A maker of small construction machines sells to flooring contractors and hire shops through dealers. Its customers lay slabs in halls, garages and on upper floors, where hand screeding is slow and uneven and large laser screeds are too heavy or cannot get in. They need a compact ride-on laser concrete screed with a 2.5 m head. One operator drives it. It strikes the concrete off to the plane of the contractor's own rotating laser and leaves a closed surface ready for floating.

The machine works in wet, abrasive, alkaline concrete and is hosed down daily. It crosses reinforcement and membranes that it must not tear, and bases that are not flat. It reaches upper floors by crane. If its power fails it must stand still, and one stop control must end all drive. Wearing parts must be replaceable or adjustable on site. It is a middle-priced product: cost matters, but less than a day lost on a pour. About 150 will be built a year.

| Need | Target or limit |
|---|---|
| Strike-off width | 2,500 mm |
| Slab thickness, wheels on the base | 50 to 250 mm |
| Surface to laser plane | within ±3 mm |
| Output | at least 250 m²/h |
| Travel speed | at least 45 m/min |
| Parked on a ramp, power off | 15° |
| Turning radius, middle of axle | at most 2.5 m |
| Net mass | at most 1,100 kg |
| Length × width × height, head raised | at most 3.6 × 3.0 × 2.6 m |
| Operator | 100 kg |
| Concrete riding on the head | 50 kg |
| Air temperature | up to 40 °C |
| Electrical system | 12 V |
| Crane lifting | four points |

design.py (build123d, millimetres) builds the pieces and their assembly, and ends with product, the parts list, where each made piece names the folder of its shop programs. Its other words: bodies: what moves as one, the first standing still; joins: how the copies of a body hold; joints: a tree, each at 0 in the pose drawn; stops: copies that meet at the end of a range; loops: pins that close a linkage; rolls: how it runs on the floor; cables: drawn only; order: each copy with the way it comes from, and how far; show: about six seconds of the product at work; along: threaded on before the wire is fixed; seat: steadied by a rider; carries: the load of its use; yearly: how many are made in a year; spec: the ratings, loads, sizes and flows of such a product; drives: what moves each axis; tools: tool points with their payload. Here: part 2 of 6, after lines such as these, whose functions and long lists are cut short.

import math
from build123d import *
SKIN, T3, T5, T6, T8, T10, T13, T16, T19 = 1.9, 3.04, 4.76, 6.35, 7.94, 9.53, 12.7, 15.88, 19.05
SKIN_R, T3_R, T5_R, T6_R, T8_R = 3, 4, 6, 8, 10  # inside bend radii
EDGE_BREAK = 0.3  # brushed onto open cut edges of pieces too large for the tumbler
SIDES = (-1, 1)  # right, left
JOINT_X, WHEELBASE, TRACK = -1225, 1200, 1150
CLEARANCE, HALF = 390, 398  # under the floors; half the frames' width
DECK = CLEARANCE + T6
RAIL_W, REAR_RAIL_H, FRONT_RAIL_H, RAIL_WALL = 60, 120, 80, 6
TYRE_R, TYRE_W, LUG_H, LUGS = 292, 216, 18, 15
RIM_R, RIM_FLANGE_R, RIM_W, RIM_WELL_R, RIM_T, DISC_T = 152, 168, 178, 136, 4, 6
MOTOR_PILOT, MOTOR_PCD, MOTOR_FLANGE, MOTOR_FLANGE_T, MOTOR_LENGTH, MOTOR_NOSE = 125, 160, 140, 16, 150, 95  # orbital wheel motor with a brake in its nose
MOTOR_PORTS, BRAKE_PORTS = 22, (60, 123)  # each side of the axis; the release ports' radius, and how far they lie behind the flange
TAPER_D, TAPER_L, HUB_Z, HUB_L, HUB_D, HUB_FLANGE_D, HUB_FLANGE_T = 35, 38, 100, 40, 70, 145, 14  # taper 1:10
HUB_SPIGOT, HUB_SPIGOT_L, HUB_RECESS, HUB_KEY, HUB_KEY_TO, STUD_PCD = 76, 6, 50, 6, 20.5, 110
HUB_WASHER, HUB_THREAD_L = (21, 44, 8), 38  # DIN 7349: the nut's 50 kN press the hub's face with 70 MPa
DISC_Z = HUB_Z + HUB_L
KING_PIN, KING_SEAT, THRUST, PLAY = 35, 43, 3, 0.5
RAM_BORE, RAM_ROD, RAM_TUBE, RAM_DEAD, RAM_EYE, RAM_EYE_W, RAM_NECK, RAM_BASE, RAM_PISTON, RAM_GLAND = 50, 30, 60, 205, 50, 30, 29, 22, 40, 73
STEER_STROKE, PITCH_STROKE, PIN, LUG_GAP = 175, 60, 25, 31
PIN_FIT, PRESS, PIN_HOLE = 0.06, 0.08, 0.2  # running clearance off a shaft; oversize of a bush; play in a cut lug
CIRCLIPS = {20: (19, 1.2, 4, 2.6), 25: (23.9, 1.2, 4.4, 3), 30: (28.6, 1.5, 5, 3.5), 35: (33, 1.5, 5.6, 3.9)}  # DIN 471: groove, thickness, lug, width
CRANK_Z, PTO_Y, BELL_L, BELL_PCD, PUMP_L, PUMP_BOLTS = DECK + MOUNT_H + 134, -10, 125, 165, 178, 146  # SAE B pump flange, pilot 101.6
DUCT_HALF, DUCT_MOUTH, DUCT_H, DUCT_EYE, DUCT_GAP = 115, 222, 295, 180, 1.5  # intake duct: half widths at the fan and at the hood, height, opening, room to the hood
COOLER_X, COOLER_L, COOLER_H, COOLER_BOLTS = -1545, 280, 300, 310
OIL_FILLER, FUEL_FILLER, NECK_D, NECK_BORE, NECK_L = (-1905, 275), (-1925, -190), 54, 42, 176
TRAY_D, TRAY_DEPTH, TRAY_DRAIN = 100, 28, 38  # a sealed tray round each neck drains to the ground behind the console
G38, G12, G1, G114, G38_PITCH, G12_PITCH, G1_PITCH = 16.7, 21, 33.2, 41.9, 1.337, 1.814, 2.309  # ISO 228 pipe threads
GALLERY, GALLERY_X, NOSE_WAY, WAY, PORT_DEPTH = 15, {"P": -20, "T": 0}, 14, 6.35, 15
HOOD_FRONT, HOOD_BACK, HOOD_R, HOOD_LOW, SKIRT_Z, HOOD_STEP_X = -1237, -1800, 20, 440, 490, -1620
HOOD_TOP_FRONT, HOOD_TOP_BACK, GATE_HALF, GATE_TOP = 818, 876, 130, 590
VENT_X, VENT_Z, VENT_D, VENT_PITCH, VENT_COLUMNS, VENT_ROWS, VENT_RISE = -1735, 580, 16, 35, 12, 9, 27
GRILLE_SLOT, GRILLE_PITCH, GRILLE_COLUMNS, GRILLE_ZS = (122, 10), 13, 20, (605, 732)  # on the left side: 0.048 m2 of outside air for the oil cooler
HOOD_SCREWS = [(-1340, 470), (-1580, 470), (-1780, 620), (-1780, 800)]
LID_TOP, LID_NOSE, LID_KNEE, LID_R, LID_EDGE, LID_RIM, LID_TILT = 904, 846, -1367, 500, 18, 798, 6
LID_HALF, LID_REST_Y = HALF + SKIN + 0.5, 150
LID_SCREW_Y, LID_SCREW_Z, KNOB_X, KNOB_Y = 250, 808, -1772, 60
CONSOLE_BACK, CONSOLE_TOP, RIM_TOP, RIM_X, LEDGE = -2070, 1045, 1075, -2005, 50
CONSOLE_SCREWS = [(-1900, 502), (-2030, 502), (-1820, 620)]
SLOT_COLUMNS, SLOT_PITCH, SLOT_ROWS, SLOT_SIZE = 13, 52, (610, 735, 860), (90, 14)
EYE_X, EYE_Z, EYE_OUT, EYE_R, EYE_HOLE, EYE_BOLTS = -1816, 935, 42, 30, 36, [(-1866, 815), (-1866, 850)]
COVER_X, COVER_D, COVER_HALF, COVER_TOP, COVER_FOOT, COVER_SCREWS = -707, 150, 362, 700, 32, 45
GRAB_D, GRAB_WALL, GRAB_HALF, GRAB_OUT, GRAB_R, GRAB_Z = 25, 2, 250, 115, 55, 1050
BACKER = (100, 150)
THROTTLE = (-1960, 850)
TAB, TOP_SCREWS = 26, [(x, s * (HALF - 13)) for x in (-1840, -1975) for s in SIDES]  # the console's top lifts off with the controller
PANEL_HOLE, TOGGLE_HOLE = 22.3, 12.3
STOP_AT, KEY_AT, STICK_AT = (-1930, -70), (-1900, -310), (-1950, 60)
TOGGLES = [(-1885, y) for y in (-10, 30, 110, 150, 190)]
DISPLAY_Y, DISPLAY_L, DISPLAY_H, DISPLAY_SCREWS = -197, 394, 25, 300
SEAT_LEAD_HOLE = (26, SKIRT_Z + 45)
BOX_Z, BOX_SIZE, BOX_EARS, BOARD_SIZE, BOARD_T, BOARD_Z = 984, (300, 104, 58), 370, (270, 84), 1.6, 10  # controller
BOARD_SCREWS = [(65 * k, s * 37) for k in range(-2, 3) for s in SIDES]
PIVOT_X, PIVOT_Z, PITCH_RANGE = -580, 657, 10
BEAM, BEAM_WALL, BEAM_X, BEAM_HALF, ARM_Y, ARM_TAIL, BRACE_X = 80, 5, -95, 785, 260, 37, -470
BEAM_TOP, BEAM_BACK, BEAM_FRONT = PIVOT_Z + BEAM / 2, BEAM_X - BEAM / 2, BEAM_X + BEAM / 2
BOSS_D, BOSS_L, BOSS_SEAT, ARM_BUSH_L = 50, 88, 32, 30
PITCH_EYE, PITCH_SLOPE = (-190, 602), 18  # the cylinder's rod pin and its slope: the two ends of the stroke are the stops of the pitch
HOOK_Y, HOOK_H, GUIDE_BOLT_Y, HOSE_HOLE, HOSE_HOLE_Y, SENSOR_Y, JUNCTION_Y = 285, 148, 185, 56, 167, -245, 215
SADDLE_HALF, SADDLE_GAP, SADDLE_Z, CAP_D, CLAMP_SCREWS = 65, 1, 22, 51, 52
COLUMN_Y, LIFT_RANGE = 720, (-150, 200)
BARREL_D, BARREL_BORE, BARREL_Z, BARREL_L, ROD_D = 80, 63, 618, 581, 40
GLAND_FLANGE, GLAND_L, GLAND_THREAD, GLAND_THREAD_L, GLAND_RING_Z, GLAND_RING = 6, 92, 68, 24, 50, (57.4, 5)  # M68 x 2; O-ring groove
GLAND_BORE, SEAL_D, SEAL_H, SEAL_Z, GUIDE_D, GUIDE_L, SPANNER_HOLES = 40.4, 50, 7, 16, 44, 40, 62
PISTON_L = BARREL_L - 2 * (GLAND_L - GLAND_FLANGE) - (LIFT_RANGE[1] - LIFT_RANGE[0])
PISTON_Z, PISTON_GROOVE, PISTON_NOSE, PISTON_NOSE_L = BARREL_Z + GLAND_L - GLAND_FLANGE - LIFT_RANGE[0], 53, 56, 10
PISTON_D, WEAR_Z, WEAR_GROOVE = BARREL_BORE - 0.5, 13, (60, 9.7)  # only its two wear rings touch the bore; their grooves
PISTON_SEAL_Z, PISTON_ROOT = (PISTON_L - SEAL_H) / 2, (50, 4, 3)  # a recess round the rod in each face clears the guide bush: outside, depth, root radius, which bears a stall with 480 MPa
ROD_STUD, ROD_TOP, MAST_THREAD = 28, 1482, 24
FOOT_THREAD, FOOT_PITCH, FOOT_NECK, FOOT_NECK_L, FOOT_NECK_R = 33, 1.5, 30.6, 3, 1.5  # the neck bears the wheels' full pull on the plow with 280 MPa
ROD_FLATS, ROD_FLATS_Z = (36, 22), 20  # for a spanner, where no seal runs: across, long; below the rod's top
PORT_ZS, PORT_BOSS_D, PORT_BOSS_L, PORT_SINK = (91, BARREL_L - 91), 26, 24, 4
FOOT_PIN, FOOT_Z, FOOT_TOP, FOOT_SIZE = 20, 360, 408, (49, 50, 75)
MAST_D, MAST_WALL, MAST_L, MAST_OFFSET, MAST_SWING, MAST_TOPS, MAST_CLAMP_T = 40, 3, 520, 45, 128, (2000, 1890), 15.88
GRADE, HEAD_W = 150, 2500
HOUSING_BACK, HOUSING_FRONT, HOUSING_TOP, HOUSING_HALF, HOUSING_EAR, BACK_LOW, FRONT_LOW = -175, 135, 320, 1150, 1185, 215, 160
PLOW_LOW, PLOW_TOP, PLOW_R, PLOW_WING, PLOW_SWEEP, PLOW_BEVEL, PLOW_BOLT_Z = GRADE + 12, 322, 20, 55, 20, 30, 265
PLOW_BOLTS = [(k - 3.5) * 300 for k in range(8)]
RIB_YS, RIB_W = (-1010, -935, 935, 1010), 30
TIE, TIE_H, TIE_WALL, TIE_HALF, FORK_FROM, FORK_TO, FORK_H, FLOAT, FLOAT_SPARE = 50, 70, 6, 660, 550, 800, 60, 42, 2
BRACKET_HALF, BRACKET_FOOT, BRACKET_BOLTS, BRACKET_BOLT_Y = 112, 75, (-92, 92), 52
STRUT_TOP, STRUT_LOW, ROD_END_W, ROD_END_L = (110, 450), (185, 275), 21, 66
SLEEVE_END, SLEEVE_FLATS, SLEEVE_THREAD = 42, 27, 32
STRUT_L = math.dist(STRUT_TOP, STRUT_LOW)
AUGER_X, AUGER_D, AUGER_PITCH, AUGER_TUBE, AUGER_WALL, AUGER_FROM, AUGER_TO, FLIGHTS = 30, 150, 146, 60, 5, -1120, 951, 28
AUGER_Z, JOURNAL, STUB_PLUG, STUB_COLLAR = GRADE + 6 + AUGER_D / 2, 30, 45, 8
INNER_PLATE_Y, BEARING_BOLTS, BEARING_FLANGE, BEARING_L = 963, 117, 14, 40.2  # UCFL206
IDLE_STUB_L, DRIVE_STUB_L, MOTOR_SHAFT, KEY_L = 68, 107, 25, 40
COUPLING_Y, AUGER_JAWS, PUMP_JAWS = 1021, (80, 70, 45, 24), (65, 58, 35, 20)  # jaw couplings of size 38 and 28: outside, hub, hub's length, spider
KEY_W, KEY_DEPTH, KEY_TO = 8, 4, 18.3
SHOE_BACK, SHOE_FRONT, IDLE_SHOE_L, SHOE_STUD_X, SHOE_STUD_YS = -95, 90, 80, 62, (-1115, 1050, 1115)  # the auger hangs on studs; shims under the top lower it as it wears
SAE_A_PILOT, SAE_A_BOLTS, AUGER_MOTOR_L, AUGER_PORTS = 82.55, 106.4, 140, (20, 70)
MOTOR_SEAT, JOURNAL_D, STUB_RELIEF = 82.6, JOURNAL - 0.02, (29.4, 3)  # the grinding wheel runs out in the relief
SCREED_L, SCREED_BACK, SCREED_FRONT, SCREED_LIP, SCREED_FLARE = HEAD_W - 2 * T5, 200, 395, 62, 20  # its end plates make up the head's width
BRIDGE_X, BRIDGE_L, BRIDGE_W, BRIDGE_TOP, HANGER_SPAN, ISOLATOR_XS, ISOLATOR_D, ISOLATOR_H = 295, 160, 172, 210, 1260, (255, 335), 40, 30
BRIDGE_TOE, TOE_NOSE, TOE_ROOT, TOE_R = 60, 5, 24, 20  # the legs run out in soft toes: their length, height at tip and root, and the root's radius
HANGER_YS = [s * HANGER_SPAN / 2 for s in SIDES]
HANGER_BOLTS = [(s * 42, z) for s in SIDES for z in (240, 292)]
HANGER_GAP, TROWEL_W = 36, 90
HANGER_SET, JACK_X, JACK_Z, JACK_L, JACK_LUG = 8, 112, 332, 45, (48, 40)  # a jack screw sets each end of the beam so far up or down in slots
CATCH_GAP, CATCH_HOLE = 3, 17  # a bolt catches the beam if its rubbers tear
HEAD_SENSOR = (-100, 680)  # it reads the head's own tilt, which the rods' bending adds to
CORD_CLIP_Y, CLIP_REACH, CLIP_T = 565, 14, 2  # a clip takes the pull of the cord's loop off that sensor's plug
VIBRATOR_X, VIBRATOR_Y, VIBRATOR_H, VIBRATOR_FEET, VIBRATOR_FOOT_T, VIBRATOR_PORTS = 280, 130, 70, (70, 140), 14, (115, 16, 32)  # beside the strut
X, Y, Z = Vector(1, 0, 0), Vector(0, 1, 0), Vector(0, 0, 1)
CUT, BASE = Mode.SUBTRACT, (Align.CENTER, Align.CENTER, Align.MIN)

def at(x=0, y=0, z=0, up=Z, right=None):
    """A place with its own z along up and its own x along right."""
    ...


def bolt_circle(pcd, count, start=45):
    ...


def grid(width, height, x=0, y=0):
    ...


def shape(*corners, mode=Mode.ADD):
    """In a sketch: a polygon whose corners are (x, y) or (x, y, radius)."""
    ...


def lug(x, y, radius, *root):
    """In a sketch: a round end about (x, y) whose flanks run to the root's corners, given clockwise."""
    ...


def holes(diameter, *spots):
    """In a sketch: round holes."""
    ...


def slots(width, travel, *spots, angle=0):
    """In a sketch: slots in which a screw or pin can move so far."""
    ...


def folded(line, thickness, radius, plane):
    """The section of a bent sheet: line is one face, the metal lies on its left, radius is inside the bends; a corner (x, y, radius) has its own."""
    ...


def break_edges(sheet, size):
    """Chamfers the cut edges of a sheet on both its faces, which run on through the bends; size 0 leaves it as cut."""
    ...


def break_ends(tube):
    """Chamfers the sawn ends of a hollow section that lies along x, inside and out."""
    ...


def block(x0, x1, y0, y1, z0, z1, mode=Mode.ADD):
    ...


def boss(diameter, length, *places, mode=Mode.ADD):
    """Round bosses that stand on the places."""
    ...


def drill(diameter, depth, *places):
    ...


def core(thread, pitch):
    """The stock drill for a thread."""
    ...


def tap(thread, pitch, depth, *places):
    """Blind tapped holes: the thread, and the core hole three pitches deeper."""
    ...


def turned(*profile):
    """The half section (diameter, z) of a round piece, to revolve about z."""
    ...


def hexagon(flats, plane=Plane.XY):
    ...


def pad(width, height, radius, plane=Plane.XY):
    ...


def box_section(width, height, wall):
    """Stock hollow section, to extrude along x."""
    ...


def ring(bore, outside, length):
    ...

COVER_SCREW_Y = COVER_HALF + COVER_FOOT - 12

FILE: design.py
# ---------------------------------------------------------------- covers

def make_hood(edge_break=EDGE_BREAK):
    back, rise, cooler = HOOD_BACK - HOOD_FRONT, VENT_PITCH / 2, COOLER_X - HOOD_FRONT
    vents = [(VENT_X - HOOD_FRONT + VENT_PITCH * i + rise * (k % 2), VENT_Z + VENT_RISE * k) for k in range(VENT_ROWS) for i in range(VENT_COLUMNS - k % 2)]
    with BuildPart() as hood:
        extrude(folded([(back, HALF), (0, HALF), (0, -HALF), (back, -HALF)], SKIN, HOOD_R, Plane.XY.offset(HOOD_LOW)), HOOD_TOP_BACK - HOOD_LOW)
        with BuildSketch(Plane.XZ):
            step = HOOD_STEP_X - HOOD_FRONT
            shape((5, HOOD_LOW), (5, HOOD_TOP_FRONT), (-40, HOOD_TOP_FRONT), (back, HOOD_TOP_BACK), (back, SKIRT_Z), (step - 30, SKIRT_Z), (step, HOOD_LOW))
            holes(6.6, *[(x - HOOD_FRONT, z) for x, z in HOOD_SCREWS])
        extrude(amount=HALF + 5, both=True, mode=Mode.INTERSECT)
        drill(VENT_D, SKIN, *[at(x, s * HALF, z, Y * s) for s in SIDES for x, z in vents if s < 0 or abs(x - cooler) > (COOLER_L + VENT_D) / 2])
        with BuildSketch(Plane.XZ.offset(-HALF)):
            with Locations(*[(cooler + GRILLE_PITCH * (k - (GRILLE_COLUMNS - 1) / 2), z) for k in range(GRILLE_COLUMNS) for z in GRILLE_ZS]):
                SlotOverall(*GRILLE_SLOT, rotation=90)
        extrude(amount=-SKIN, mode=CUT)
        with BuildSketch(Plane.YZ):
            shape((-GATE_HALF, HOOD_LOW), (GATE_HALF, HOOD_LOW), (GATE_HALF, GATE_TOP, 6), (-GATE_HALF, GATE_TOP, 6))  # for the centre joint
            with Locations(*[(s * LID_SCREW_Y, LID_SCREW_Z) for s in SIDES]):
                Circle(8.7 / 2)
        extrude(amount=SKIN, mode=CUT)
        break_edges(hood, edge_break)
    return hood.part


LID_FRONT, LID_BACK = HOOD_FRONT + SKIN, HOOD_BACK + 3
LID_KNOBS = [at(KNOB_X, s * KNOB_Y, LID_TOP + SKIN) for s in SIDES]
LID_SCREWS = [at(LID_FRONT + SKIN, s * LID_SCREW_Y, LID_SCREW_Z, X) for s in SIDES]


def lid_section(plane):
    return folded([(LID_BACK, LID_TOP), (LID_KNEE, LID_TOP, LID_R), (LID_FRONT, LID_NOSE), (LID_FRONT, LID_RIM)], SKIN, LID_EDGE, plane)


def make_lid():
    """Steel, since it lies over the muffler."""
    with BuildPart() as lid:
        extrude(lid_section(Plane.XZ), LID_HALF, both=True)
        drill(6.6, SKIN, *[place * at(up=-Z) for place in LID_KNOBS + LID_SCREWS])
    return lid.part


def make_lid_cheek(edge_break=EDGE_BREAK):
    """It closes the lid's end and laps over the hood."""
    rim = LID_RIM + (LID_FRONT - LID_BACK) * math.tan(math.radians(LID_TILT))
    with BuildPart() as cheek:
        with BuildSketch():
            add(lid_section(Plane.XY))
            shape((LID_BACK, rim), (LID_BACK, LID_TOP), (LID_KNEE, LID_TOP, LID_R), (LID_FRONT, LID_NOSE, LID_EDGE), (LID_FRONT, LID_RIM))
        extrude(amount=SKIN)
        break_edges(cheek, edge_break)
    return cheek.part


def make_lid_rest():
    """Welded inside the lid's nose, it hooks over the hood's edge, so that the lid lies in place without its screws."""
    gap = SKIN + 0.7
    with BuildPart() as rest:
        with BuildSketch():
            shape((0, 0), (-gap, 0), (-gap, -6), (-7, -14), (-18, -14, 3), (-18, 14, 3), (0, 14))
        extrude(amount=T3)
    return rest.part


def make_console(edge_break=EDGE_BREAK):
    front = HOOD_BACK - 1 - CONSOLE_BACK
    with BuildPart() as console:
        extrude(folded([(front, -HALF), (0, -HALF), (0, HALF), (front, HALF)], SKIN, SKIN_R, Plane.XY.offset(SKIRT_Z)), RIM_TOP - SKIRT_Z)
        with BuildSketch(Plane.XZ):
            shape((RIM_X - CONSOLE_BACK, CONSOLE_TOP), (front, CONSOLE_TOP), (front, RIM_TOP), (RIM_X - CONSOLE_BACK, RIM_TOP))
            with Locations(*[(x - CONSOLE_BACK, z) for x, z in CONSOLE_SCREWS]):
                Circle(6.6 / 2)
            with Locations(*[(x - CONSOLE_BACK, z) for x, z in EYE_BOLTS]):
                Circle(11 / 2)
        extrude(amount=HALF + 5, both=True, mode=CUT)
        with BuildSketch(Plane.YZ):
            with Locations(*[(SLOT_PITCH * (k - SLOT_COLUMNS // 2), z) for k in range(SLOT_COLUMNS) for z in SLOT_ROWS]):
                SlotOverall(*SLOT_SIZE, rotation=90)
        extrude(amount=-SKIN, mode=CUT)
        drill(PANEL_HOLE, SKIN, at(THROTTLE[0] - CONSOLE_BACK, -HALF, THROTTLE[1], -Y))
        drill(12, SKIN, at(0, *SEAT_LEAD_HOLE, -X))
        break_edges(console, edge_break)
    return console.part


PANEL_X = HOOD_BACK - 1  # the console's front face


def make_console_top():
    rim, back = RIM_X - PANEL_X, CONSOLE_BACK - PANEL_X
    with BuildPart() as top:
        extrude(folded([(LEDGE, LID_TOP), (0, LID_TOP), (0, CONSOLE_TOP), (rim, CONSOLE_TOP), (rim, RIM_TOP), (back, RIM_TOP)], SKIN, SKIN_R, Plane.XZ), HALF, both=True)
        fillet(top.edges().filter_by(Axis.Z).group_by(Axis.X)[0], SKIN_R)
        for diameter, spots in ((PANEL_HOLE, (STOP_AT, KEY_AT, STICK_AT)), (TOGGLE_HOLE, TOGGLES), (TRAY_D, (OIL_FILLER, FUEL_FILLER))):
            drill(diameter, SKIN, *[at(x - PANEL_X, y, CONSOLE_TOP, -Z) for x, y in spots])
        drill(8.7, SKIN, *[at(KNOB_X - PANEL_X, s * KNOB_Y, LID_TOP, -Z) for s in SIDES])
        drill(6.6, SKIN, *[at(0, s * BOX_EARS / 2, BOX_Z, -X) for s in SIDES], *[at(x - PANEL_X, y, CONSOLE_TOP, -Z) for x, y in TOP_SCREWS])
        drill(5.5, SKIN, *[at((rim + back) / 2, DISPLAY_Y + s * DISPLAY_SCREWS / 2, RIM_TOP, -Z) for s in SIDES])
        drill(14, SKIN, at((rim + back) / 2, DISPLAY_Y + 100, RIM_TOP, -Z))
    return top.part


def make_console_tab():
    with BuildPart() as tab:
        with BuildSketch():
            Rectangle(40, TAB)
            holes(6, (0, 0))
        extrude(amount=T8)
    return tab.part


def make_rail_backer():
    with BuildPart() as plate:
        extrude(pad(*BACKER, 8), T5)
    return plate.part


def make_muffler_shield():
    """In the engine's own frame; it keeps the muffler's heat from the lid and the oil lines."""
    with BuildPart() as shield:
        extrude(folded([(150, 200), (150, 312), (8, 312), (8, 150)], SKIN, SKIN_R, Plane.YZ.offset(-130)), 290)
        drill(9, SKIN, *[at(s * 50, 8, 165, Y) for s in SIDES])
        with BuildSketch(Plane.XZ.offset(-8)):
            with Locations((0, 150)):
                SlotCenterToCenter(30, 34, rotation=90)
        extrude(amount=-SKIN, mode=CUT)
    return shield.part


def make_intake_duct(edge_break=EDGE_BREAK):
    """It stands on the right rail behind the hood's perforation, so that the engine's fan draws outside air and not the bay's."""
    depth, bend, root = RAIL_W - DUCT_GAP, T3 + T3_R, DUCT_HALF - 2 * T3
    relief, flare = DUCT_H - bend - T3, Vector(DUCT_MOUTH - DUCT_HALF, T3 - depth).normalized()
    with BuildPart() as duct:
        extrude(folded([(DUCT_MOUTH, T3 - depth), (DUCT_HALF, 0), (-DUCT_HALF, 0), (-DUCT_MOUTH, T3 - depth)], T3, T3_R, Plane.XY), DUCT_H - T3 - PLAY)
        with BuildSketch(Plane.XY.offset(relief)):  # the corners' bend reliefs, square to the flared sides
            side = [X * DUCT_HALF + flare * bend + Z.cross(flare) * s * bend for s in SIDES]
            shape(*[(p.X, p.Y) for p in side], *[(-p.X, p.Y) for p in side[::-1]])
        extrude(amount=bend + T3, mode=CUT)
        extrude(folded([(0, relief), (0, DUCT_H), (-depth, DUCT_H)], T3, T3_R, Plane.YZ), root, both=True)
        with BuildSketch(Plane.XY.offset(DUCT_H)):
            side = [(DUCT_HALF + 3 * bend, -bend - T3), (DUCT_MOUTH, T3 - depth), (DUCT_MOUTH, -depth)]
            shape(*side, *[(-x, y) for x, y in side[::-1]])
        extrude(amount=-T3)
        drill(DUCT_EYE, T3, at(z=CRANK_Z - DECK - REAR_RAIL_H, up=-Y))
        break_edges(duct, edge_break)
    return duct.part


def make_grab_rail():
    with BuildPart() as rail:
        with BuildLine():
            FilletPolyline((0, -GRAB_HALF), (-GRAB_OUT, -GRAB_HALF), (-GRAB_OUT, GRAB_HALF), (0, GRAB_HALF), radius=GRAB_R)
        with BuildSketch(Plane.YZ):
            with Locations((-GRAB_HALF, 0)):
                Circle(GRAB_D / 2)
                Circle(GRAB_D / 2 - GRAB_WALL, mode=CUT)
        sweep()
    return rail.part


def make_left_lifting_eye():
    low, high = EYE_BOLTS[0][1] - 22 - EYE_Z, EYE_BOLTS[1][1] + 22 - EYE_Z
    with BuildPart() as eye:
        extrude(folded([(-70, 0), (0, 0), (0, EYE_OUT + EYE_R)], T8, T8_R, Plane.XY.offset(low)), EYE_R - low)
        with BuildSketch(Plane.YZ):
            shape((0, low), (34, low), (EYE_OUT + EYE_R, high, 20), (EYE_OUT + EYE_R, EYE_R, EYE_R - 2), (19, EYE_R, 22), (19, high), (0, high))
            holes(EYE_HOLE - 6, (EYE_OUT + 3, 0))
        extrude(amount=-70, mode=Mode.INTERSECT)
        drill(11, T8, *[at(x - EYE_X, 0, z - EYE_Z, Y) for x, z in EYE_BOLTS])
    return eye.part


def make_right_lifting_eye():
    left = make_left_lifting_eye()
    with BuildPart() as eye:
        add(left)
        mirror(about=Plane.XZ, mode=Mode.REPLACE)
    return eye.part


COVER_Z, LEAD_HOLE_Z, HOSE_GAP = DECK + FRONT_RAIL_H, 530, (200, 26)


def make_valve_cover(edge_break=EDGE_BREAK):
    """Top and both ends, with their feet."""
    height, foot = COVER_TOP - COVER_Z, COVER_HALF + COVER_FOOT
    with BuildPart() as cover:
        extrude(folded([(foot, SKIN), (COVER_HALF, SKIN), (COVER_HALF, height), (-COVER_HALF, height), (-COVER_HALF, SKIN), (-foot, SKIN)], SKIN, SKIN_R, Plane.YZ), COVER_D / 2, both=True)
        drill(6.6, SKIN, *[at(x, y) for x, y in grid(2 * COVER_SCREWS, 2 * COVER_SCREW_Y)])
        break_edges(cover, edge_break)
    return cover.part


def make_valve_cover_face():
    half, height = COVER_HALF - SKIN, COVER_TOP - COVER_Z - SKIN
    with BuildPart() as face:
        with BuildSketch():
            reach, gap = HOSE_GAP  # over the hose ends
            shape((-half, 6), (-reach, 6), (-reach, gap, 6), (reach, gap, 6), (reach, 6), (half, 6), (half, height, SKIN_R), (-half, height, SKIN_R))
            with Locations((0, 0)):  # a notch, so that the cover lifts off the leads
                SlotCenterToCenter(2 * (LEAD_HOLE_Z - COVER_Z), 36, rotation=90, mode=CUT)
        extrude(amount=SKIN)
    return face.part


# ---------------------------------------------------------------- lift frame

def make_lift_arm():
    with BuildPart() as arm:
        with Locations((-ARM_TAIL, 0, 0)):
            add(box_section(BEAM, BEAM, BEAM_WALL))
        extrude(amount=BEAM_BACK - PIVOT_X + ARM_TAIL, dir=X)
        break_ends(arm)
        drill(BOSS_D, BEAM, at(0, -BEAM / 2, 0, Y))
    return arm.part


def make_arm_boss():
    half = BOSS_L / 2
    with BuildPart() as sleeve:
        revolve(turned((BOSS_SEAT + 1, -half), (BOSS_D - 0.3, -half), (BOSS_D - 0.3, half), (BOSS_SEAT + 1, half), (BOSS_SEAT, half - 0.5), (BOSS_SEAT, 0.5 - half)))
    return sleeve.part


def make_arm_brace():
    with BuildPart() as brace:
        extrude(box_section(BEAM, BEAM, BEAM_WALL), ARM_Y - BEAM / 2, both=True)
        drill(12, BEAM_WALL + 1, *[at(s * GUIDE_BOLT_Y, 0, BEAM / 2, -Z) for s in SIDES])
    return brace.part


SENSOR_SCREWS, JUNCTION_SCREWS = 84, 140


def make_crossbeam():
    with BuildPart() as beam:
        extrude(box_section(BEAM, BEAM, BEAM_WALL), BEAM_HALF, both=True)
        break_ends(beam)
        drill(HOSE_HOLE, BEAM_WALL + 1, at(HOSE_HOLE_Y, BEAM / 2, 0, -Y))  # the auger hoses go in here
        drill(5, BEAM_WALL + 1, *[at(y + s * span / 2, 0, BEAM / 2, -Z) for y, span in ((SENSOR_Y, SENSOR_SCREWS), (JUNCTION_Y, JUNCTION_SCREWS)) for s in SIDES])
    return beam.part


def make_beam_gusset():
    with BuildPart() as gusset:
        with BuildSketch():
            shape((0, 0), (0, 200), (-15, 200), (-150, 15), (-150, 0))
        extrude(amount=T8)
    return gusset.part


def make_lifting_hook():
    with BuildPart() as hook:
        with BuildSketch():
            lug(0, HOOK_H - 30, 30, (40, 0), (-40, 0))
            with Locations((0, HOOK_H - 38)):
                SlotOverall(48, 32, rotation=90, mode=CUT)
        extrude(amount=T13)
    return hook.part


def make_pitch_lug():
    back, under = BEAM_BACK - PITCH_EYE[0], PIVOT_Z - BEAM / 2 - PITCH_EYE[1]
    with BuildPart() as plate:
        with BuildSketch():
            lug(0, 0, 30, (back - 12, under + BEAM - 10), (back, under + BEAM - 10), (back, under), (back + 60, under), (back + 60, under - 12))
            holes(PIN + PIN_HOLE, (0, 0))
        extrude(amount=T13)
    return plate.part


def make_column_saddle():
    with BuildPart() as saddle:
        with BuildSketch():
            shape((BEAM_FRONT, -SADDLE_HALF), (-SADDLE_GAP, -SADDLE_HALF), (-SADDLE_GAP, SADDLE_HALF), (BEAM_FRONT, SADDLE_HALF))
            holes(BARREL_D, (0, 0))
        extrude(amount=T19)
        tap(10, 1.5, 22, *[at(-SADDLE_GAP, s * CLAMP_SCREWS, T19 / 2, -X) for s in SIDES])
    return saddle.part


CAP_SEAT = 32  # where the screws' heads bear


def make_column_cap():
    with BuildPart() as cap:
        with BuildSketch():
            shape((SADDLE_GAP, -SADDLE_HALF), (CAP_SEAT, -SADDLE_HALF, 3), (CAP_SEAT, -41), (CAP_D, -22, 15), (CAP_D, 22, 15), (CAP_SEAT, 41), (CAP_SEAT, SADDLE_HALF, 3), (SADDLE_GAP, SADDLE_HALF))
            holes(BARREL_D, (0, 0))
        extrude(amount=T19)
        drill(11, CAP_SEAT, *[at(CAP_SEAT, s * CLAMP_SCREWS, T19 / 2, -X) for s in SIDES])
    return cap.part


# ---------------------------------------------------------------- columns and masts

def make_barrel():
    thread, relief = GLAND_THREAD_L + 1, GLAND_THREAD_L + 7
    mouth = [(GLAND_THREAD, 0), (GLAND_THREAD, thread), (GLAND_THREAD - 2, thread), (GLAND_THREAD - 2, relief), (BARREL_BORE, relief + 4)]
    ports = [at(BARREL_D / 2, 0, z, -X) for z in PORT_ZS]
    with BuildPart() as barrel:
        revolve(turned((BARREL_D, BARREL_L), (BARREL_D, 0), *mouth, *[(d, BARREL_L - z) for d, z in mouth[::-1]]))
        drill(PORT_BOSS_D, PORT_SINK, *ports)
        drill(8, 12, *ports)
    return barrel.part


def make_port_boss():
    with BuildPart() as socket:
        boss(PORT_BOSS_D - 0.2, PORT_BOSS_L)
        tap(G38, G38_PITCH, PORT_DEPTH, at(z=PORT_BOSS_L, up=-Z))
        drill(8, PORT_BOSS_L)
    return socket.part


def make_gland():
    """Its outer face is z = 0."""
    body, thread_end, (groove, width) = BARREL_BORE - 0.06, GLAND_FLANGE + GLAND_THREAD_L, GLAND_RING
    with BuildPart() as gland:
        revolve(turned((SEAL_D, 0), (BARREL_D - 2, 0), (BARREL_D, 1), (BARREL_D, GLAND_FLANGE), (GLAND_THREAD - 3, GLAND_FLANGE), (GLAND_THREAD - 3, GLAND_FLANGE + 5), (GLAND_THREAD, GLAND_FLANGE + 5),
                       (GLAND_THREAD, thread_end), (body, thread_end), (body, GLAND_RING_Z), (groove, GLAND_RING_Z), (groove, GLAND_RING_Z + width), (body, GLAND_RING_Z + width),
                       (body, GLAND_L - 1), (body - 2, GLAND_L), (GUIDE_D + 1, GLAND_L), (GUIDE_D, GLAND_L - 0.5), (GUIDE_D, GLAND_L - GUIDE_L), (GLAND_BORE, GLAND_L - GUIDE_L),
                       (GLAND_BORE, SEAL_Z + SEAL_H + 1), (SEAL_D, SEAL_Z + SEAL_H + 1), (SEAL_D, SEAL_Z), (GLAND_BORE, SEAL_Z), (GLAND_BORE, SEAL_H), (SEAL_D, SEAL_H)))
        drill(6, 4, *[at(s * SPANNER_HOLES / 2) for s in SIDES])  # for a pin spanner
    return gland.part


FOOT_RUN_OUT = FOOT_NECK_L + (FOOT_THREAD - FOOT_NECK) / 2


def make_column_rod():
    """Rod and piston in one piece; its shoulder on the foot is z = 0. At either end of the stroke a nose lies under the port, so that oil reaches the face and no ring meets the hole."""
    d, length, low, high = ROD_D - PIN_FIT, ROD_TOP - FOOT_TOP, PISTON_Z - FOOT_TOP, PISTON_Z - FOOT_TOP + PISTON_L
    land, (groove, width), (recess, depth, root) = PISTON_D, WEAR_GROOVE, PISTON_ROOT
    lower = [(d, depth, root), (recess, depth), (recess, 0), (PISTON_NOSE - 2, 0), (PISTON_NOSE, 1), (PISTON_NOSE, PISTON_NOSE_L), (land - 1, PISTON_NOSE_L), (land, PISTON_NOSE_L + 0.5),
             (land, WEAR_Z), (groove, WEAR_Z), (groove, WEAR_Z + width), (land, WEAR_Z + width), (land, PISTON_SEAL_Z), (PISTON_GROOVE, PISTON_SEAL_Z)]
    with BuildPart() as rod:
        revolve(turned((0, -ROD_STUD), (FOOT_THREAD - 3, -ROD_STUD), (FOOT_THREAD, 1.5 - ROD_STUD), (FOOT_THREAD, -FOOT_RUN_OUT), (FOOT_NECK, -FOOT_NECK_L, FOOT_NECK_R), (FOOT_NECK, 0, FOOT_NECK_R),
                       (d - 2, 0), (d, 3), *[(diameter, low + z, *r) for diameter, z, *r in lower], *[(diameter, high - z, *r) for diameter, z, *r in lower[::-1]],
                       (d, length - 3), (d - 2, length), (0, length)))
        tap(12, 1.75, MAST_THREAD, at(z=length, up=-Z))
        for side in SIDES:
            block(side * ROD_FLATS[0] / 2, side * ROD_D, -ROD_D, ROD_D, length - ROD_FLATS_Z - ROD_FLATS[1], length - ROD_FLATS_Z, CUT)
    return rod.part


def make_rod_foot():
    """The pin's axis is x."""
    width, depth, height = FOOT_SIZE
    top = FOOT_TOP - FOOT_Z
    with BuildPart() as foot:
        block(-width / 2, width / 2, -depth / 2, depth / 2, top - height, top)
        drill(FOOT_PIN, width, at(-width / 2, up=X))
        tap(FOOT_THREAD, FOOT_PITCH, ROD_STUD + 2.5, at(z=top, up=-Z))
    return foot.part


PINCH_X, PINCH_HALF = MAST_OFFSET + 28, 14


def make_mast_clamp():
    with BuildPart() as clamp:
        with BuildSketch():
            shape((-22, -22, 20), (MAST_OFFSET, -29, 40), (PINCH_X - 8, -22), (PINCH_X - 8, -PINCH_HALF), (PINCH_X + 9, -PINCH_HALF, 2), (PINCH_X + 9, PINCH_HALF, 2), (PINCH_X - 8, PINCH_HALF), (PINCH_X - 8, 22),
                  (MAST_OFFSET, 29, 40), (-22, 22, 20))
            holes(13, (0, 0))
            holes(MAST_D, (MAST_OFFSET, 0))
            with Locations((PINCH_X, 0)):
                Rectangle(30, 3, mode=CUT)  # the slit
        extrude(amount=MAST_CLAMP_T)
        drill(6.6, PINCH_HALF, at(PINCH_X, PINCH_HALF, MAST_CLAMP_T / 2, -Y))
        drill(6, PINCH_HALF, at(PINCH_X, -PINCH_HALF, MAST_CLAMP_T / 2, Y))
    return clamp.part


def make_mast():
    with BuildPart() as mast:
        boss(MAST_D, MAST_L)
        drill(MAST_D - 2 * MAST_WALL, MAST_L)
        chamfer(mast.edges().filter_by(GeomType.CIRCLE), EDGE_BREAK)
    return mast.part


# ---------------------------------------------------------------- head

def make_tie_bar():
    with BuildPart() as bar:
        extrude(box_section(TIE, TIE_H, TIE_WALL), TIE_HALF, both=True)
        break_ends(bar)
    return bar.part


def fork(travel, width=FOOT_PIN):
    with BuildPart() as plate:
        with BuildSketch():
            lower = [(FORK_FROM - COLUMN_Y, -16), (TIE_HALF - COLUMN_Y - 20, -FORK_H / 2), (FORK_TO - COLUMN_Y, -FORK_H / 2)]
            shape(*lower, *[(y, -z) for y, z in lower[::-1]])
            if travel:
                slots(width, travel + FLOAT_SPARE, ((travel - FLOAT_SPARE) / 2, 0))
            else:
                holes(width, (0, 0))
        extrude(amount=T10)
    return plate.part


def make_fixed_fork():
    return fork(0)


def make_floating_fork():
    return fork(FLOAT)


def make_fork_end():
    with BuildPart() as plate:
        with BuildSketch():
            RectangleRounded(TIE + 2 * T10 + 16, FORK_H + 8, 5)
            holes(16, (0, 0))
        extrude(amount=T19)
    return plate.part


def make_upper_strut_lug():
    x, z = STRUT_TOP[0], STRUT_TOP[1] - FOOT_Z
    with BuildPart() as plate:
        with BuildSketch():
            lug(x, z, 24, (TIE / 2 + 14, -18), (TIE / 2, -18), (TIE / 2, TIE_H / 2), (-18, TIE_H / 2), (-18, TIE_H / 2 + 14))
            holes(16.5, (x, z))
        extrude(amount=T8)
    return plate.part


def make_lower_strut_lug():
    """It hooks over the housing's corner, so that wall and top both take the strut's thrust edgewise."""
    back, top = HOUSING_FRONT - STRUT_LOW[0], HOUSING_TOP - STRUT_LOW[1]
    with BuildPart() as plate:
        with BuildSketch():
            lug(0, 0, 24, (back + 12, -90), (back, -90), (back, top), (back - 75, top), (back - 75, top + 10), (back + 4, top + 16), (back + 15, 28))
            holes(16.5, (0, 0))
        extrude(amount=T8)
    return plate.part


def make_strut_sleeve():
    """A turnbuckle, right-hand below and left-hand above: with the head's pivot bolts slack, a turn tilts the head 1.7 degrees."""
    length = round(STRUT_L - 2 * SLEEVE_END)
    with BuildPart() as sleeve:
        extrude(hexagon(SLEEVE_FLATS), length)
        drill(core(16, 2), length)
        drill(16, SLEEVE_THREAD, at(), at(z=length, up=-Z))
    return sleeve.part


def make_head_bracket():
    """Its upright's inner face is y = 0; the foot points to +y."""
    height = FOOT_Z - HOUSING_TOP
    with BuildPart() as bracket:
        extrude(folded([(0, height + 28), (0, 0), (BRACKET_FOOT, 0)], T6, T6_R, Plane.YZ), BRACKET_HALF, both=True)
        drill(17, T6, at(z=height, up=Y))
        drill(13, T6, *[at(x, BRACKET_BOLT_Y) for x in BRACKET_BOLTS])
    return bracket.part


BRACKET_Y = FORK_TO + T19
SHOE_Z, SHOE_STUDS = HOUSING_TOP - T5 - T8, [(AUGER_X + s * SHOE_STUD_X, y) for y in SHOE_STUD_YS for s in SIDES]
HEAD_SENSOR_SCREWS = [(HEAD_SENSOR[0] + s * SENSOR_SCREWS / 2, HEAD_SENSOR[1]) for s in SIDES]
CLIP_SCREW = (HEAD_SENSOR[0] - CLIP_REACH, CORD_CLIP_Y)


def make_auger_housing(edge_break=EDGE_BREAK):
    with BuildPart() as housing:
        extrude(folded([(HOUSING_FRONT, FRONT_LOW), (HOUSING_FRONT, HOUSING_TOP), (HOUSING_BACK, HOUSING_TOP), (HOUSING_BACK, BACK_LOW)], T5, T5_R, Plane.XZ), HOUSING_EAR, both=True)
        with BuildSketch():
            for side in SIDES:  # the rear wall runs on, to back the plow's ends
                shape((HOUSING_BACK + 35, side * HOUSING_EAR), (HOUSING_BACK + 105, side * HOUSING_HALF, 20), (HOUSING_FRONT + 5, side * HOUSING_HALF), (HOUSING_FRONT + 5, side * HOUSING_EAR))
        extrude(amount=HOUSING_TOP, dir=Z, mode=CUT)
        drill(13, T5, *[at(x, s * (BRACKET_Y + BRACKET_BOLT_Y), HOUSING_TOP, -Z) for s in SIDES for x in BRACKET_BOLTS])
        drill(11, T5, *[at(HOUSING_BACK, y, PLOW_BOLT_Z, X) for y in PLOW_BOLTS])
        drill(11, T5, *[at(HOUSING_FRONT, y + dy, z, -X) for y in HANGER_YS for dy, z in HANGER_BOLTS])
        drill(13, T5, *[at(*p, HOUSING_TOP, -Z) for p in SHOE_STUDS])
        drill(5.5, T5, *[at(*p, HOUSING_TOP, -Z) for p in (*HEAD_SENSOR_SCREWS, CLIP_SCREW)])
        break_edges(housing, edge_break)
    return housing.part


def make_housing_rib():
    with BuildPart() as rib:
        extrude(pad(HOUSING_FRONT - HOUSING_BACK - 30, RIB_W, 4), T8)
    return rib.part


def head_plate(opening, bolts, thread, thickness, slotted):
    top = SHOE_Z - AUGER_Z
    with BuildPart() as plate:
        with BuildSketch():
            shape((SHOE_BACK, top), (SHOE_BACK, -58, 25), (SHOE_FRONT, -58, 10), (SHOE_FRONT, top))
            holes(opening, (0, 0))
            holes(thread, *[(s * bolts / 2, 0) for s in SIDES])
            if slotted:
                with Locations((0, -40)):
                    Rectangle(opening, 80, mode=CUT)  # the auger comes up through here
        extrude(amount=thickness)
    return plate.part


def make_bearing_plate():
    return head_plate(JOURNAL + 16, BEARING_BOLTS, 14, T16, True)


def make_auger_motor_plate():
    return head_plate(MOTOR_SEAT, SAE_A_BOLTS, 12, T13, False)


def shoe(start, end, *notch):
    """It carries the auger's plates under the housing's top; x = 0 is the auger's axis."""
    with BuildPart() as plate:
        with BuildSketch():
            shape((SHOE_BACK, start), (SHOE_FRONT, start), (SHOE_FRONT, end), *notch, (SHOE_BACK, end))
            holes(12, *[(x - AUGER_X, y) for x, y in SHOE_STUDS if start < y < end])
        extrude(amount=T8)
    return plate.part


def make_idle_shoe():
    """Its notch clears the first flight."""
    end, root = IDLE_SHOE_L - HOUSING_HALF, AUGER_FROM - 4
    return shoe(-HOUSING_HALF, end, (40, end), (40, root, 8), (-40, root, 8), (-40, end))


def make_drive_shoe():
    """With a bearing plate and the motor plate it makes a cage, which is bored as one."""
    return shoe(INNER_PLATE_Y - 8, HOUSING_HALF)


def make_plow(edge_break=EDGE_BREAK):
    """It lies along x with its cutting edge on y = 0; its face on the housing is z = 0."""
    height, knee, back = PLOW_TOP - PLOW_LOW, HEAD_W / 2 - PLOW_WING, PLOW_WING * math.tan(math.radians(PLOW_SWEEP))
    with BuildPart() as plow:
        extrude(folded([(-HEAD_W / 2, back), (-knee, 0), (knee, 0), (HEAD_W / 2, back)], T6, PLOW_R, Plane.XZ), height, dir=Y)
        with BuildSketch():
            with Locations(*[(y, PLOW_BOLT_Z - PLOW_LOW) for y in PLOW_BOLTS]):
                SlotOverall(35, 11, rotation=90)
        extrude(amount=T6, mode=CUT)
        with BuildSketch(Plane.YZ):
            land = T6 / 2
            shape((0, land), (0, 0), (land / math.tan(math.radians(PLOW_BEVEL)), 0))
        extrude(amount=HEAD_W / 2, both=True, mode=CUT)
        break_edges(plow, edge_break)
    return plow.part


def make_auger_tube():
    with BuildPart() as tube:
        add(ring(AUGER_TUBE - 2 * AUGER_WALL, AUGER_TUBE, AUGER_TO - AUGER_FROM))
        drill(4, AUGER_WALL + 1, at(-AUGER_TUBE / 2, 0, STUB_PLUG + 15, X))  # vent for welding
    return tube.part


def stub_profile(*journal):
    plug, (relief, width) = AUGER_TUBE - 2 * AUGER_WALL - 0.3, STUB_RELIEF
    return turned((0, -STUB_PLUG), (plug - 2, -STUB_PLUG), (plug, 1 - STUB_PLUG), (plug, 0), (AUGER_TUBE, 0), (AUGER_TUBE, STUB_COLLAR),
                  (relief, STUB_COLLAR), (relief, STUB_COLLAR + width), (JOURNAL_D, STUB_COLLAR + width), *journal)


CLIP_Z = HOUSING_HALF + AUGER_FROM + BEARING_L + 0.1  # the circlip's groove, just past the bearing

def make_idle_stub():
    d, end, (groove, clip, *_) = JOURNAL_D, STUB_COLLAR + IDLE_STUB_L, CIRCLIPS[JOURNAL]
    with BuildPart() as stub:
        revolve(stub_profile((d, CLIP_Z), (groove, CLIP_Z), (groove, CLIP_Z + clip + 0.1), (d, CLIP_Z + clip + 0.1), (d, end - 1), (d - 2, end), (0, end)))
    return stub.part


KEY_Z = STUB_COLLAR + DRIVE_STUB_L - KEY_L / 2 - 4  # the key's middle on the drive stub


def make_drive_stub():
    d, end = JOURNAL_D, STUB_COLLAR + DRIVE_STUB_L
    with BuildPart() as stub:
        revolve(stub_profile((d, end - 1), (d - 2, end), (0, end)))
        with BuildSketch(Plane((JOURNAL / 2 - KEY_DEPTH, 0, KEY_Z), Z, X)):
            SlotOverall(KEY_L, KEY_W)  # DIN 6885
        extrude(amount=KEY_DEPTH, mode=CUT)
    return stub.part


FLIGHT_T = T5


def flight_body(inside, outside, low, high, start=0.0, sweep_angle=180.0):
    """What lies between two helical faces of the auger's pitch, low and high above the flight's middle."""
    with BuildPart() as body:
        with BuildLine():
            Helix(AUGER_PITCH, AUGER_PITCH * sweep_angle / 360, (inside + outside) / 2)
        with BuildSketch(Plane.XZ):
            shape((inside, low[0]), (outside, low[1]), (outside, high[1]), (inside, high[0]))
        sweep(is_frenet=True)
    return Pos(0, 0, AUGER_PITCH * start / 360) * Rot(0, 0, start) * body.part


def flight_half(radius):
    """Half the plate's thickness along the axis, where it slopes as it does at that radius."""
    return FLIGHT_T / 2 * math.hypot(1, AUGER_PITCH / (2 * math.pi * radius))


def make_auger_flight():
    inside, outside = AUGER_TUBE / 2 + 0.2, AUGER_D / 2
    half = (flight_half(inside) - 0.12, flight_half(outside) - 0.06)
    body = flight_body(inside, outside, (-half[0], -half[1]), half, 0, 179.5)
    with BuildPart() as flight:
        add(body)
    return flight.part


SCREED_LINE = [(SCREED_BACK - SCREED_LIP * math.tan(math.radians(SCREED_FLARE)), SCREED_LIP), (SCREED_BACK, 0), (SCREED_FRONT, 0), (SCREED_FRONT, SCREED_LIP)]


def make_screed_beam(edge_break=EDGE_BREAK):
    with BuildPart() as beam:
        extrude(folded(SCREED_LINE, T5, T5_R, Plane.XZ), SCREED_L / 2, both=True)
        break_edges(beam, edge_break)
    return beam.part


def make_screed_end():
    with BuildPart() as plate:
        with BuildSketch():
            shape(SCREED_LINE[0], (*SCREED_LINE[1], T5_R + T5), (*SCREED_LINE[2], T5_R + T5), SCREED_LINE[3])
        extrude(amount=T5)
    return plate.part


def make_trowel():
    with BuildPart() as trowel:
        extrude(folded([(0, 92), (0, 34), (30, 0)], T3, T3_R, Plane.XZ), TROWEL_W / 2, both=True)
    return trowel.part


def make_screed_bridge():
    """Its toes lead the vibration gently into the beam's floor."""
    half, height, tip = BRIDGE_L / 2, BRIDGE_TOP - GRADE - T5, BRIDGE_W / 2 + BRIDGE_TOE
    with BuildPart() as bridge:
        extrude(folded([(half, 0), (half, height), (-half, height), (-half, 0)], T6, T6_R, Plane.XZ), tip, both=True)
        with BuildSketch(Plane.YZ):
            for s in SIDES:
                shape((s * tip, TOE_NOSE), (s * BRIDGE_W / 2, TOE_ROOT, TOE_R), (s * BRIDGE_W / 2, height), (s * tip, height))
        extrude(amount=half, both=True, mode=CUT)
        drill(9, T6, *[at(x - BRIDGE_X, 0, height, -Z) for x in ISOLATOR_XS])
        drill(11, T6, *[at(x, y, height, -Z) for x, y in [(0, 0), *grid(*VIBRATOR_FEET, VIBRATOR_X - BRIDGE_X)]])
    return bridge.part


HANGER_Z = BRIDGE_TOP + ISOLATOR_H


def make_hanger_back():
    with BuildPart() as plate:
        with BuildSketch():
            shape((-58, 214, 6), (58, 214, 6), (58, 318, 6), (JACK_LUG[1] / 2, JACK_Z), (-JACK_LUG[1] / 2, JACK_Z), (-58, 318, 6))
            slots(11, 2 * HANGER_SET, *HANGER_BOLTS, angle=90)
        extrude(amount=T8)
    return plate.part


def make_hanger_lug():
    """It reaches over the housing's top, on which its jack screw stands."""
    (length, width), front = JACK_LUG, HOUSING_FRONT + T8 - JACK_X
    with BuildPart() as plate:
        with BuildSketch():
            shape((front, -width / 2), (front, width / 2), (front - length, width / 2, 8), (front - length, -width / 2, 8))
            holes(10, (0, 0))
        extrude(amount=T13)
    return plate.part


def make_hanger_cheek():
    back, sole = HOUSING_FRONT + T8, HANGER_Z + T8
    with BuildPart() as cheek:
        with BuildSketch():
            shape((back, 228), (back, 305), (back + 20, 305), (365, sole + 12), (365, sole), (225, sole), (200, sole + 6, 30), (back + 14, 228))
        extrude(amount=T6)
    return cheek.part


def make_hanger_sole():
    with BuildPart() as sole:
        with BuildSketch():
            RectangleRounded(150, 64, 6)
            holes(9, *[(x - BRIDGE_X, 0) for x in ISOLATOR_XS])
            holes(CATCH_HOLE, (0, 0))
        extrude(amount=T8)
    return sole.part


def make_controller_board():
    with BuildPart() as board:
        with BuildSketch():
            Rectangle(*BOARD_SIZE)
            holes(3.2, *BOARD_SCREWS)
        extrude(amount=BOARD_T)
    return board.part


# ---------------------------------------------------------------- bought: wheels and drives

def make_tyre():
    """Its middle plane is z = 0."""
    half, seat, top = TYRE_W / 2, RIM_W / 2, TYRE_R - LUG_H
    with BuildPart() as bar:  # one lug of the chevron
        with BuildSketch(Plane.YZ.offset(228)):
            shape((-50, -12), (-30, -22), (8, 40), (24, 112), (-6, 112), (-16, 48))
        extrude(amount=70)
        revolve(turned((400, -30), (2 * TYRE_R, -30), (2 * TYRE_R, 30), (2 * TYRE_R - 14, half - 30), (2 * TYRE_R - 44, half - 6), (480, half), (400, half)), mode=Mode.INTERSECT)
    lugs = [one.transformed((0, 0, 360 * (k + i / 2) / LUGS)) for i, one in enumerate((bar.part, bar.part.mirror(Plane.XY))) for k in range(LUGS)]
    with BuildPart() as tyre:
        with BuildSketch(Plane.XZ):
            with BuildLine():
                Polyline((RIM_FLANGE_R + 2, seat), (RIM_R, seat), (RIM_R, -seat), (RIM_FLANGE_R + 2, -seat))
                for s in SIDES:
                    ThreePointArc((RIM_FLANGE_R + 2, s * seat), (215, s * (half - 4)), (top - 22, s * (half - 14)))
                    ThreePointArc((top - 22, s * (half - 14)), (top - 13, s * (half - 24)), (top - 8, s * (half - 40)))
                ThreePointArc((top - 8, 40 - half), (top, 0), (top - 8, half - 40))
            make_face()
        revolve()
        add(lugs)
    return tyre.part


def make_rim():
    """Its middle plane is z = 0, and +z is outboard."""
    half, disc = RIM_W / 2, HALF + DISC_Z - TRACK / 2
    side = [(RIM_FLANGE_R, half + 9), (RIM_FLANGE_R, half), (RIM_R, half), (RIM_R, 48), (RIM_WELL_R, 34)]
    inner = [(RIM_FLANGE_R - RIM_T, half + 9), (RIM_FLANGE_R - RIM_T, half + RIM_T), (RIM_R - RIM_T, half + RIM_T, 3), (RIM_R - RIM_T, 50, 3), (RIM_WELL_R - RIM_T, 36, 3)]
    with BuildPart() as rim:
        with BuildSketch(Plane.XZ):
            shape(*side, *[(r, -z) for r, z in side[::-1]], *[(r, -z, *f) for r, z, *f in inner], *inner[::-1])
        revolve()
        boss(2 * RIM_WELL_R - 2, DISC_T, at(z=disc))
        drill(HUB_SPIGOT + 0.2, DISC_T, at(z=disc))
        drill(13, DISC_T, *[at(*p, disc) for p in bolt_circle(STUD_PCD, 4)])
        drill(30, DISC_T, *[at(*p, disc) for p in bolt_circle(208, 8, 22.5)])
    return rim.part


RELEASE_PORTS = [at(s * BRAKE_PORTS[0], 0, -BRAKE_PORTS[1], X * -s) for s in SIDES]


def make_wheel_motor():
    """Its flange seats on z = 0. Springs clamp the brake's discs in its nose; the two release ports are joined inside."""
    with BuildPart() as motor:
        extrude(pad(MOTOR_FLANGE, MOTOR_FLANGE, 14), MOTOR_FLANGE_T)
        revolve(turned((0, -MOTOR_LENGTH), (100, -MOTOR_LENGTH), (108, 4 - MOTOR_LENGTH), (108, -95), (114, -95), (114, -55), (104, -55), (104, -10), (MOTOR_PILOT, -10), (MOTOR_PILOT, 0),
                       (122, 0), (122, 76), (88, 86), (88, MOTOR_NOSE), (0, MOTOR_NOSE)))
        drill(13.5, MOTOR_FLANGE_T, *[at(*p) for p in bolt_circle(MOTOR_PCD, 4)])
        drill(TAPER_D + 0.1, MOTOR_NOSE - 5, at(z=MOTOR_NOSE, up=-Z))
        drill(60.1, 50, at(z=25))  # room of its two taper roller bearings
        drill(G12, 16, *[at(s * MOTOR_PORTS, 0, -MOTOR_LENGTH) for s in SIDES])
        boss(26, 12, *RELEASE_PORTS)
        drill(G38, 13, *RELEASE_PORTS)
    return motor.part


def make_wheel_motor_shaft():
    end = HUB_Z + TAPER_L - 2
    with BuildPart() as shaft:
        revolve(turned((0, 6), (TAPER_D, 6), (TAPER_D, 25.1), (60, 25.1), (60, 74.9), (TAPER_D, 74.9), (TAPER_D, HUB_Z), (TAPER_D - (TAPER_L - 2) / 10, end), (20, end), (20, end + HUB_THREAD_L), (0, end + HUB_THREAD_L)))
        block(0, HUB_KEY_TO - 0.4, -HUB_KEY / 2, HUB_KEY / 2, HUB_Z + 4, end - 4)  # its key
    return shaft.part


def make_hub_washer():
    return ring(*HUB_WASHER)


def ram_eye(x, way):
    boss(RAM_EYE, RAM_EYE_W, at(x, -RAM_EYE_W / 2, 0, Y))
    block(x, x + way * (RAM_NECK + 1), -RAM_EYE_W / 2, RAM_EYE_W / 2, -20, 20)
    drill(PIN + 0.1, RAM_EYE_W, at(x, -RAM_EYE_W / 2, 0, Y))


def ram_ports(stroke, out=40, stagger=0):
    """Where the two G 3/8 ports open on a cylinder that lies along x."""
    return [at(x, -out, s * stagger, -Y, X) for s, x in zip(SIDES, (RAM_NECK + RAM_BASE + 4, RAM_DEAD + stroke - RAM_NECK - 12 - RAM_GLAND))]


def inward(places):
    return [place * Rot(180, 0, 0) for place in places]


STEER_PORTS, PITCH_PORTS = ram_ports(STEER_STROKE), ram_ports(PITCH_STROKE, 70, 14)


def ram_barrel(stroke):
    front = RAM_DEAD + stroke - RAM_NECK - 12
    with BuildPart() as barrel:
        boss(RAM_TUBE, front - RAM_NECK, at(RAM_NECK, up=X))
        chamfer(barrel.edges().filter_by(GeomType.CIRCLE), 2)
        boss(G38 + 8, 20, *inward(ram_ports(stroke)))
        drill(RAM_BORE, stroke + RAM_PISTON, at(RAM_NECK + RAM_BASE, up=X))
        drill(RAM_ROD + 0.1, RAM_GLAND + 1, at(front, up=-X))
        ram_eye(0, 1)
    return barrel.part


def ram_rod(stroke):
    """Drawn run in, about the barrel's eye."""
    tail, eye = RAM_NECK + RAM_BASE, RAM_DEAD + stroke
    with BuildPart() as rod:
        boss(RAM_BORE - 0.1, RAM_PISTON, at(tail, up=X))
        boss(RAM_ROD, eye - tail - RAM_NECK + 1, at(tail, up=X))
        ram_eye(eye, -1)
    return rod.part


def make_steering_cylinder():
    with BuildPart() as barrel:
        add(ram_barrel(STEER_STROKE))
        drill(G38, 13, *inward(STEER_PORTS))
    return barrel.part


def make_steering_rod():
    return ram_rod(STEER_STROKE)


def make_pitch_cylinder():
    """A dual counterbalance valve is flanged on its two ports."""
    back, front = (port.position.X + 20 * s for s, port in zip(SIDES, PITCH_PORTS))
    with BuildPart() as barrel:
        add(ram_barrel(PITCH_STROKE))
        block(back, front, -70, -40, -28, 28)
        for s in SIDES:
            extrude(hexagon(22, Plane((front, -55, s * 14), Y, X)), 22)
        drill(G38, 13, *inward(PITCH_PORTS))
    return barrel.part


def make_pitch_rod():
    return ram_rod(PITCH_STROKE)


def make_auger_motor():
    """Its SAE A flange seats on z = 0, and the ports face +y."""
    with BuildPart() as motor:
        with BuildSketch():
            lug(SAE_A_BOLTS / 2, 0, 13, (0, -46), (0, 46))
            lug(-SAE_A_BOLTS / 2, 0, 13, (0, 46), (0, -46))
            holes(13.5, *[(s * SAE_A_BOLTS / 2, 0) for s in SIDES])
        extrude(amount=14)
        revolve(turned((0, -8), (SAE_A_PILOT, -8), (SAE_A_PILOT, 0), (76, 0), (76, 92), (90, 92), (90, AUGER_MOTOR_L - 3), (84, AUGER_MOTOR_L), (0, AUGER_MOTOR_L)))
        block(-36, 36, 0, 48, AUGER_PORTS[1] - 20, AUGER_PORTS[1] + 20)
        drill(G12, 16, *[at(s * AUGER_PORTS[0], 48, AUGER_PORTS[1], -Y) for s in SIDES])
        drill(MOTOR_SHAFT + 0.1, 50, at(z=-8))
        drill(34.1, 20, at(z=10))
    return motor.part


def make_auger_motor_shaft():
    with BuildPart() as shaft:
        revolve(turned((0, -52), (MOTOR_SHAFT - 0.02, -52), (MOTOR_SHAFT - 0.02, 10.1), (34, 10.1), (34, 29.9), (MOTOR_SHAFT, 29.9), (MOTOR_SHAFT, 40), (0, 40)))
        block(0, MOTOR_SHAFT / 2 + 3, -KEY_W / 2, KEY_W / 2, -49, -21)  # its key
    return shaft.part


def jaw_coupling(jaws, first_bore, second_bore):
    outside, hub, length, spider = jaws
    half = [(hub, 0), (hub, length - 10), (outside, length - 10), (outside, length), (outside - 4, length)]
    with BuildPart() as coupling:
        revolve(turned((0, 0), *half, *[(d, 2 * length + spider - z) for d, z in half[::-1]], (0, 2 * length + spider)))
        drill(first_bore, length + 4)
        drill(second_bore, length, at(z=2 * length + spider, up=-Z))
    return coupling.part


COUPLING_SCREW = at(-AUGER_JAWS[1] / 2, 0, 18, X)


def make_auger_coupling():
    _, _, length, spider = AUGER_JAWS
    with BuildPart() as coupling:
        add(jaw_coupling(AUGER_JAWS, JOURNAL, MOTOR_SHAFT))
        block(0, KEY_TO, -KEY_W / 2, KEY_W / 2, 0, length, CUT)
        block(0, MOTOR_SHAFT / 2 + 3.3, -KEY_W / 2, KEY_W / 2, length + spider, 2 * length + spider, CUT)
        drill(8, AUGER_JAWS[1] / 2, COUPLING_SCREW)
    return coupling.part


def make_bearing_housing():
    with BuildPart() as housing:
        with BuildSketch():
            Circle(40)
            lug(BEARING_BOLTS / 2, 0, 15.5, (16, -36.5), (16, 36.5))
            lug(-BEARING_BOLTS / 2, 0, 15.5, (-16, 36.5), (-16, -36.5))
            holes(16, *[(s * BEARING_BOLTS / 2, 0) for s in SIDES])
        extrude(amount=BEARING_FLANGE)
        boss(75, 31)
        boss(6, 47, at(z=23, up=(0.6, 0.8, 0), right=Z))  # its grease nipple
        revolve(turned((0, 0), (56, 0), (56, 8.5), (62, 8.5), (62, 27.5), (56, 27.5), (56, 31), (0, 31)), mode=CUT)
    return housing.part
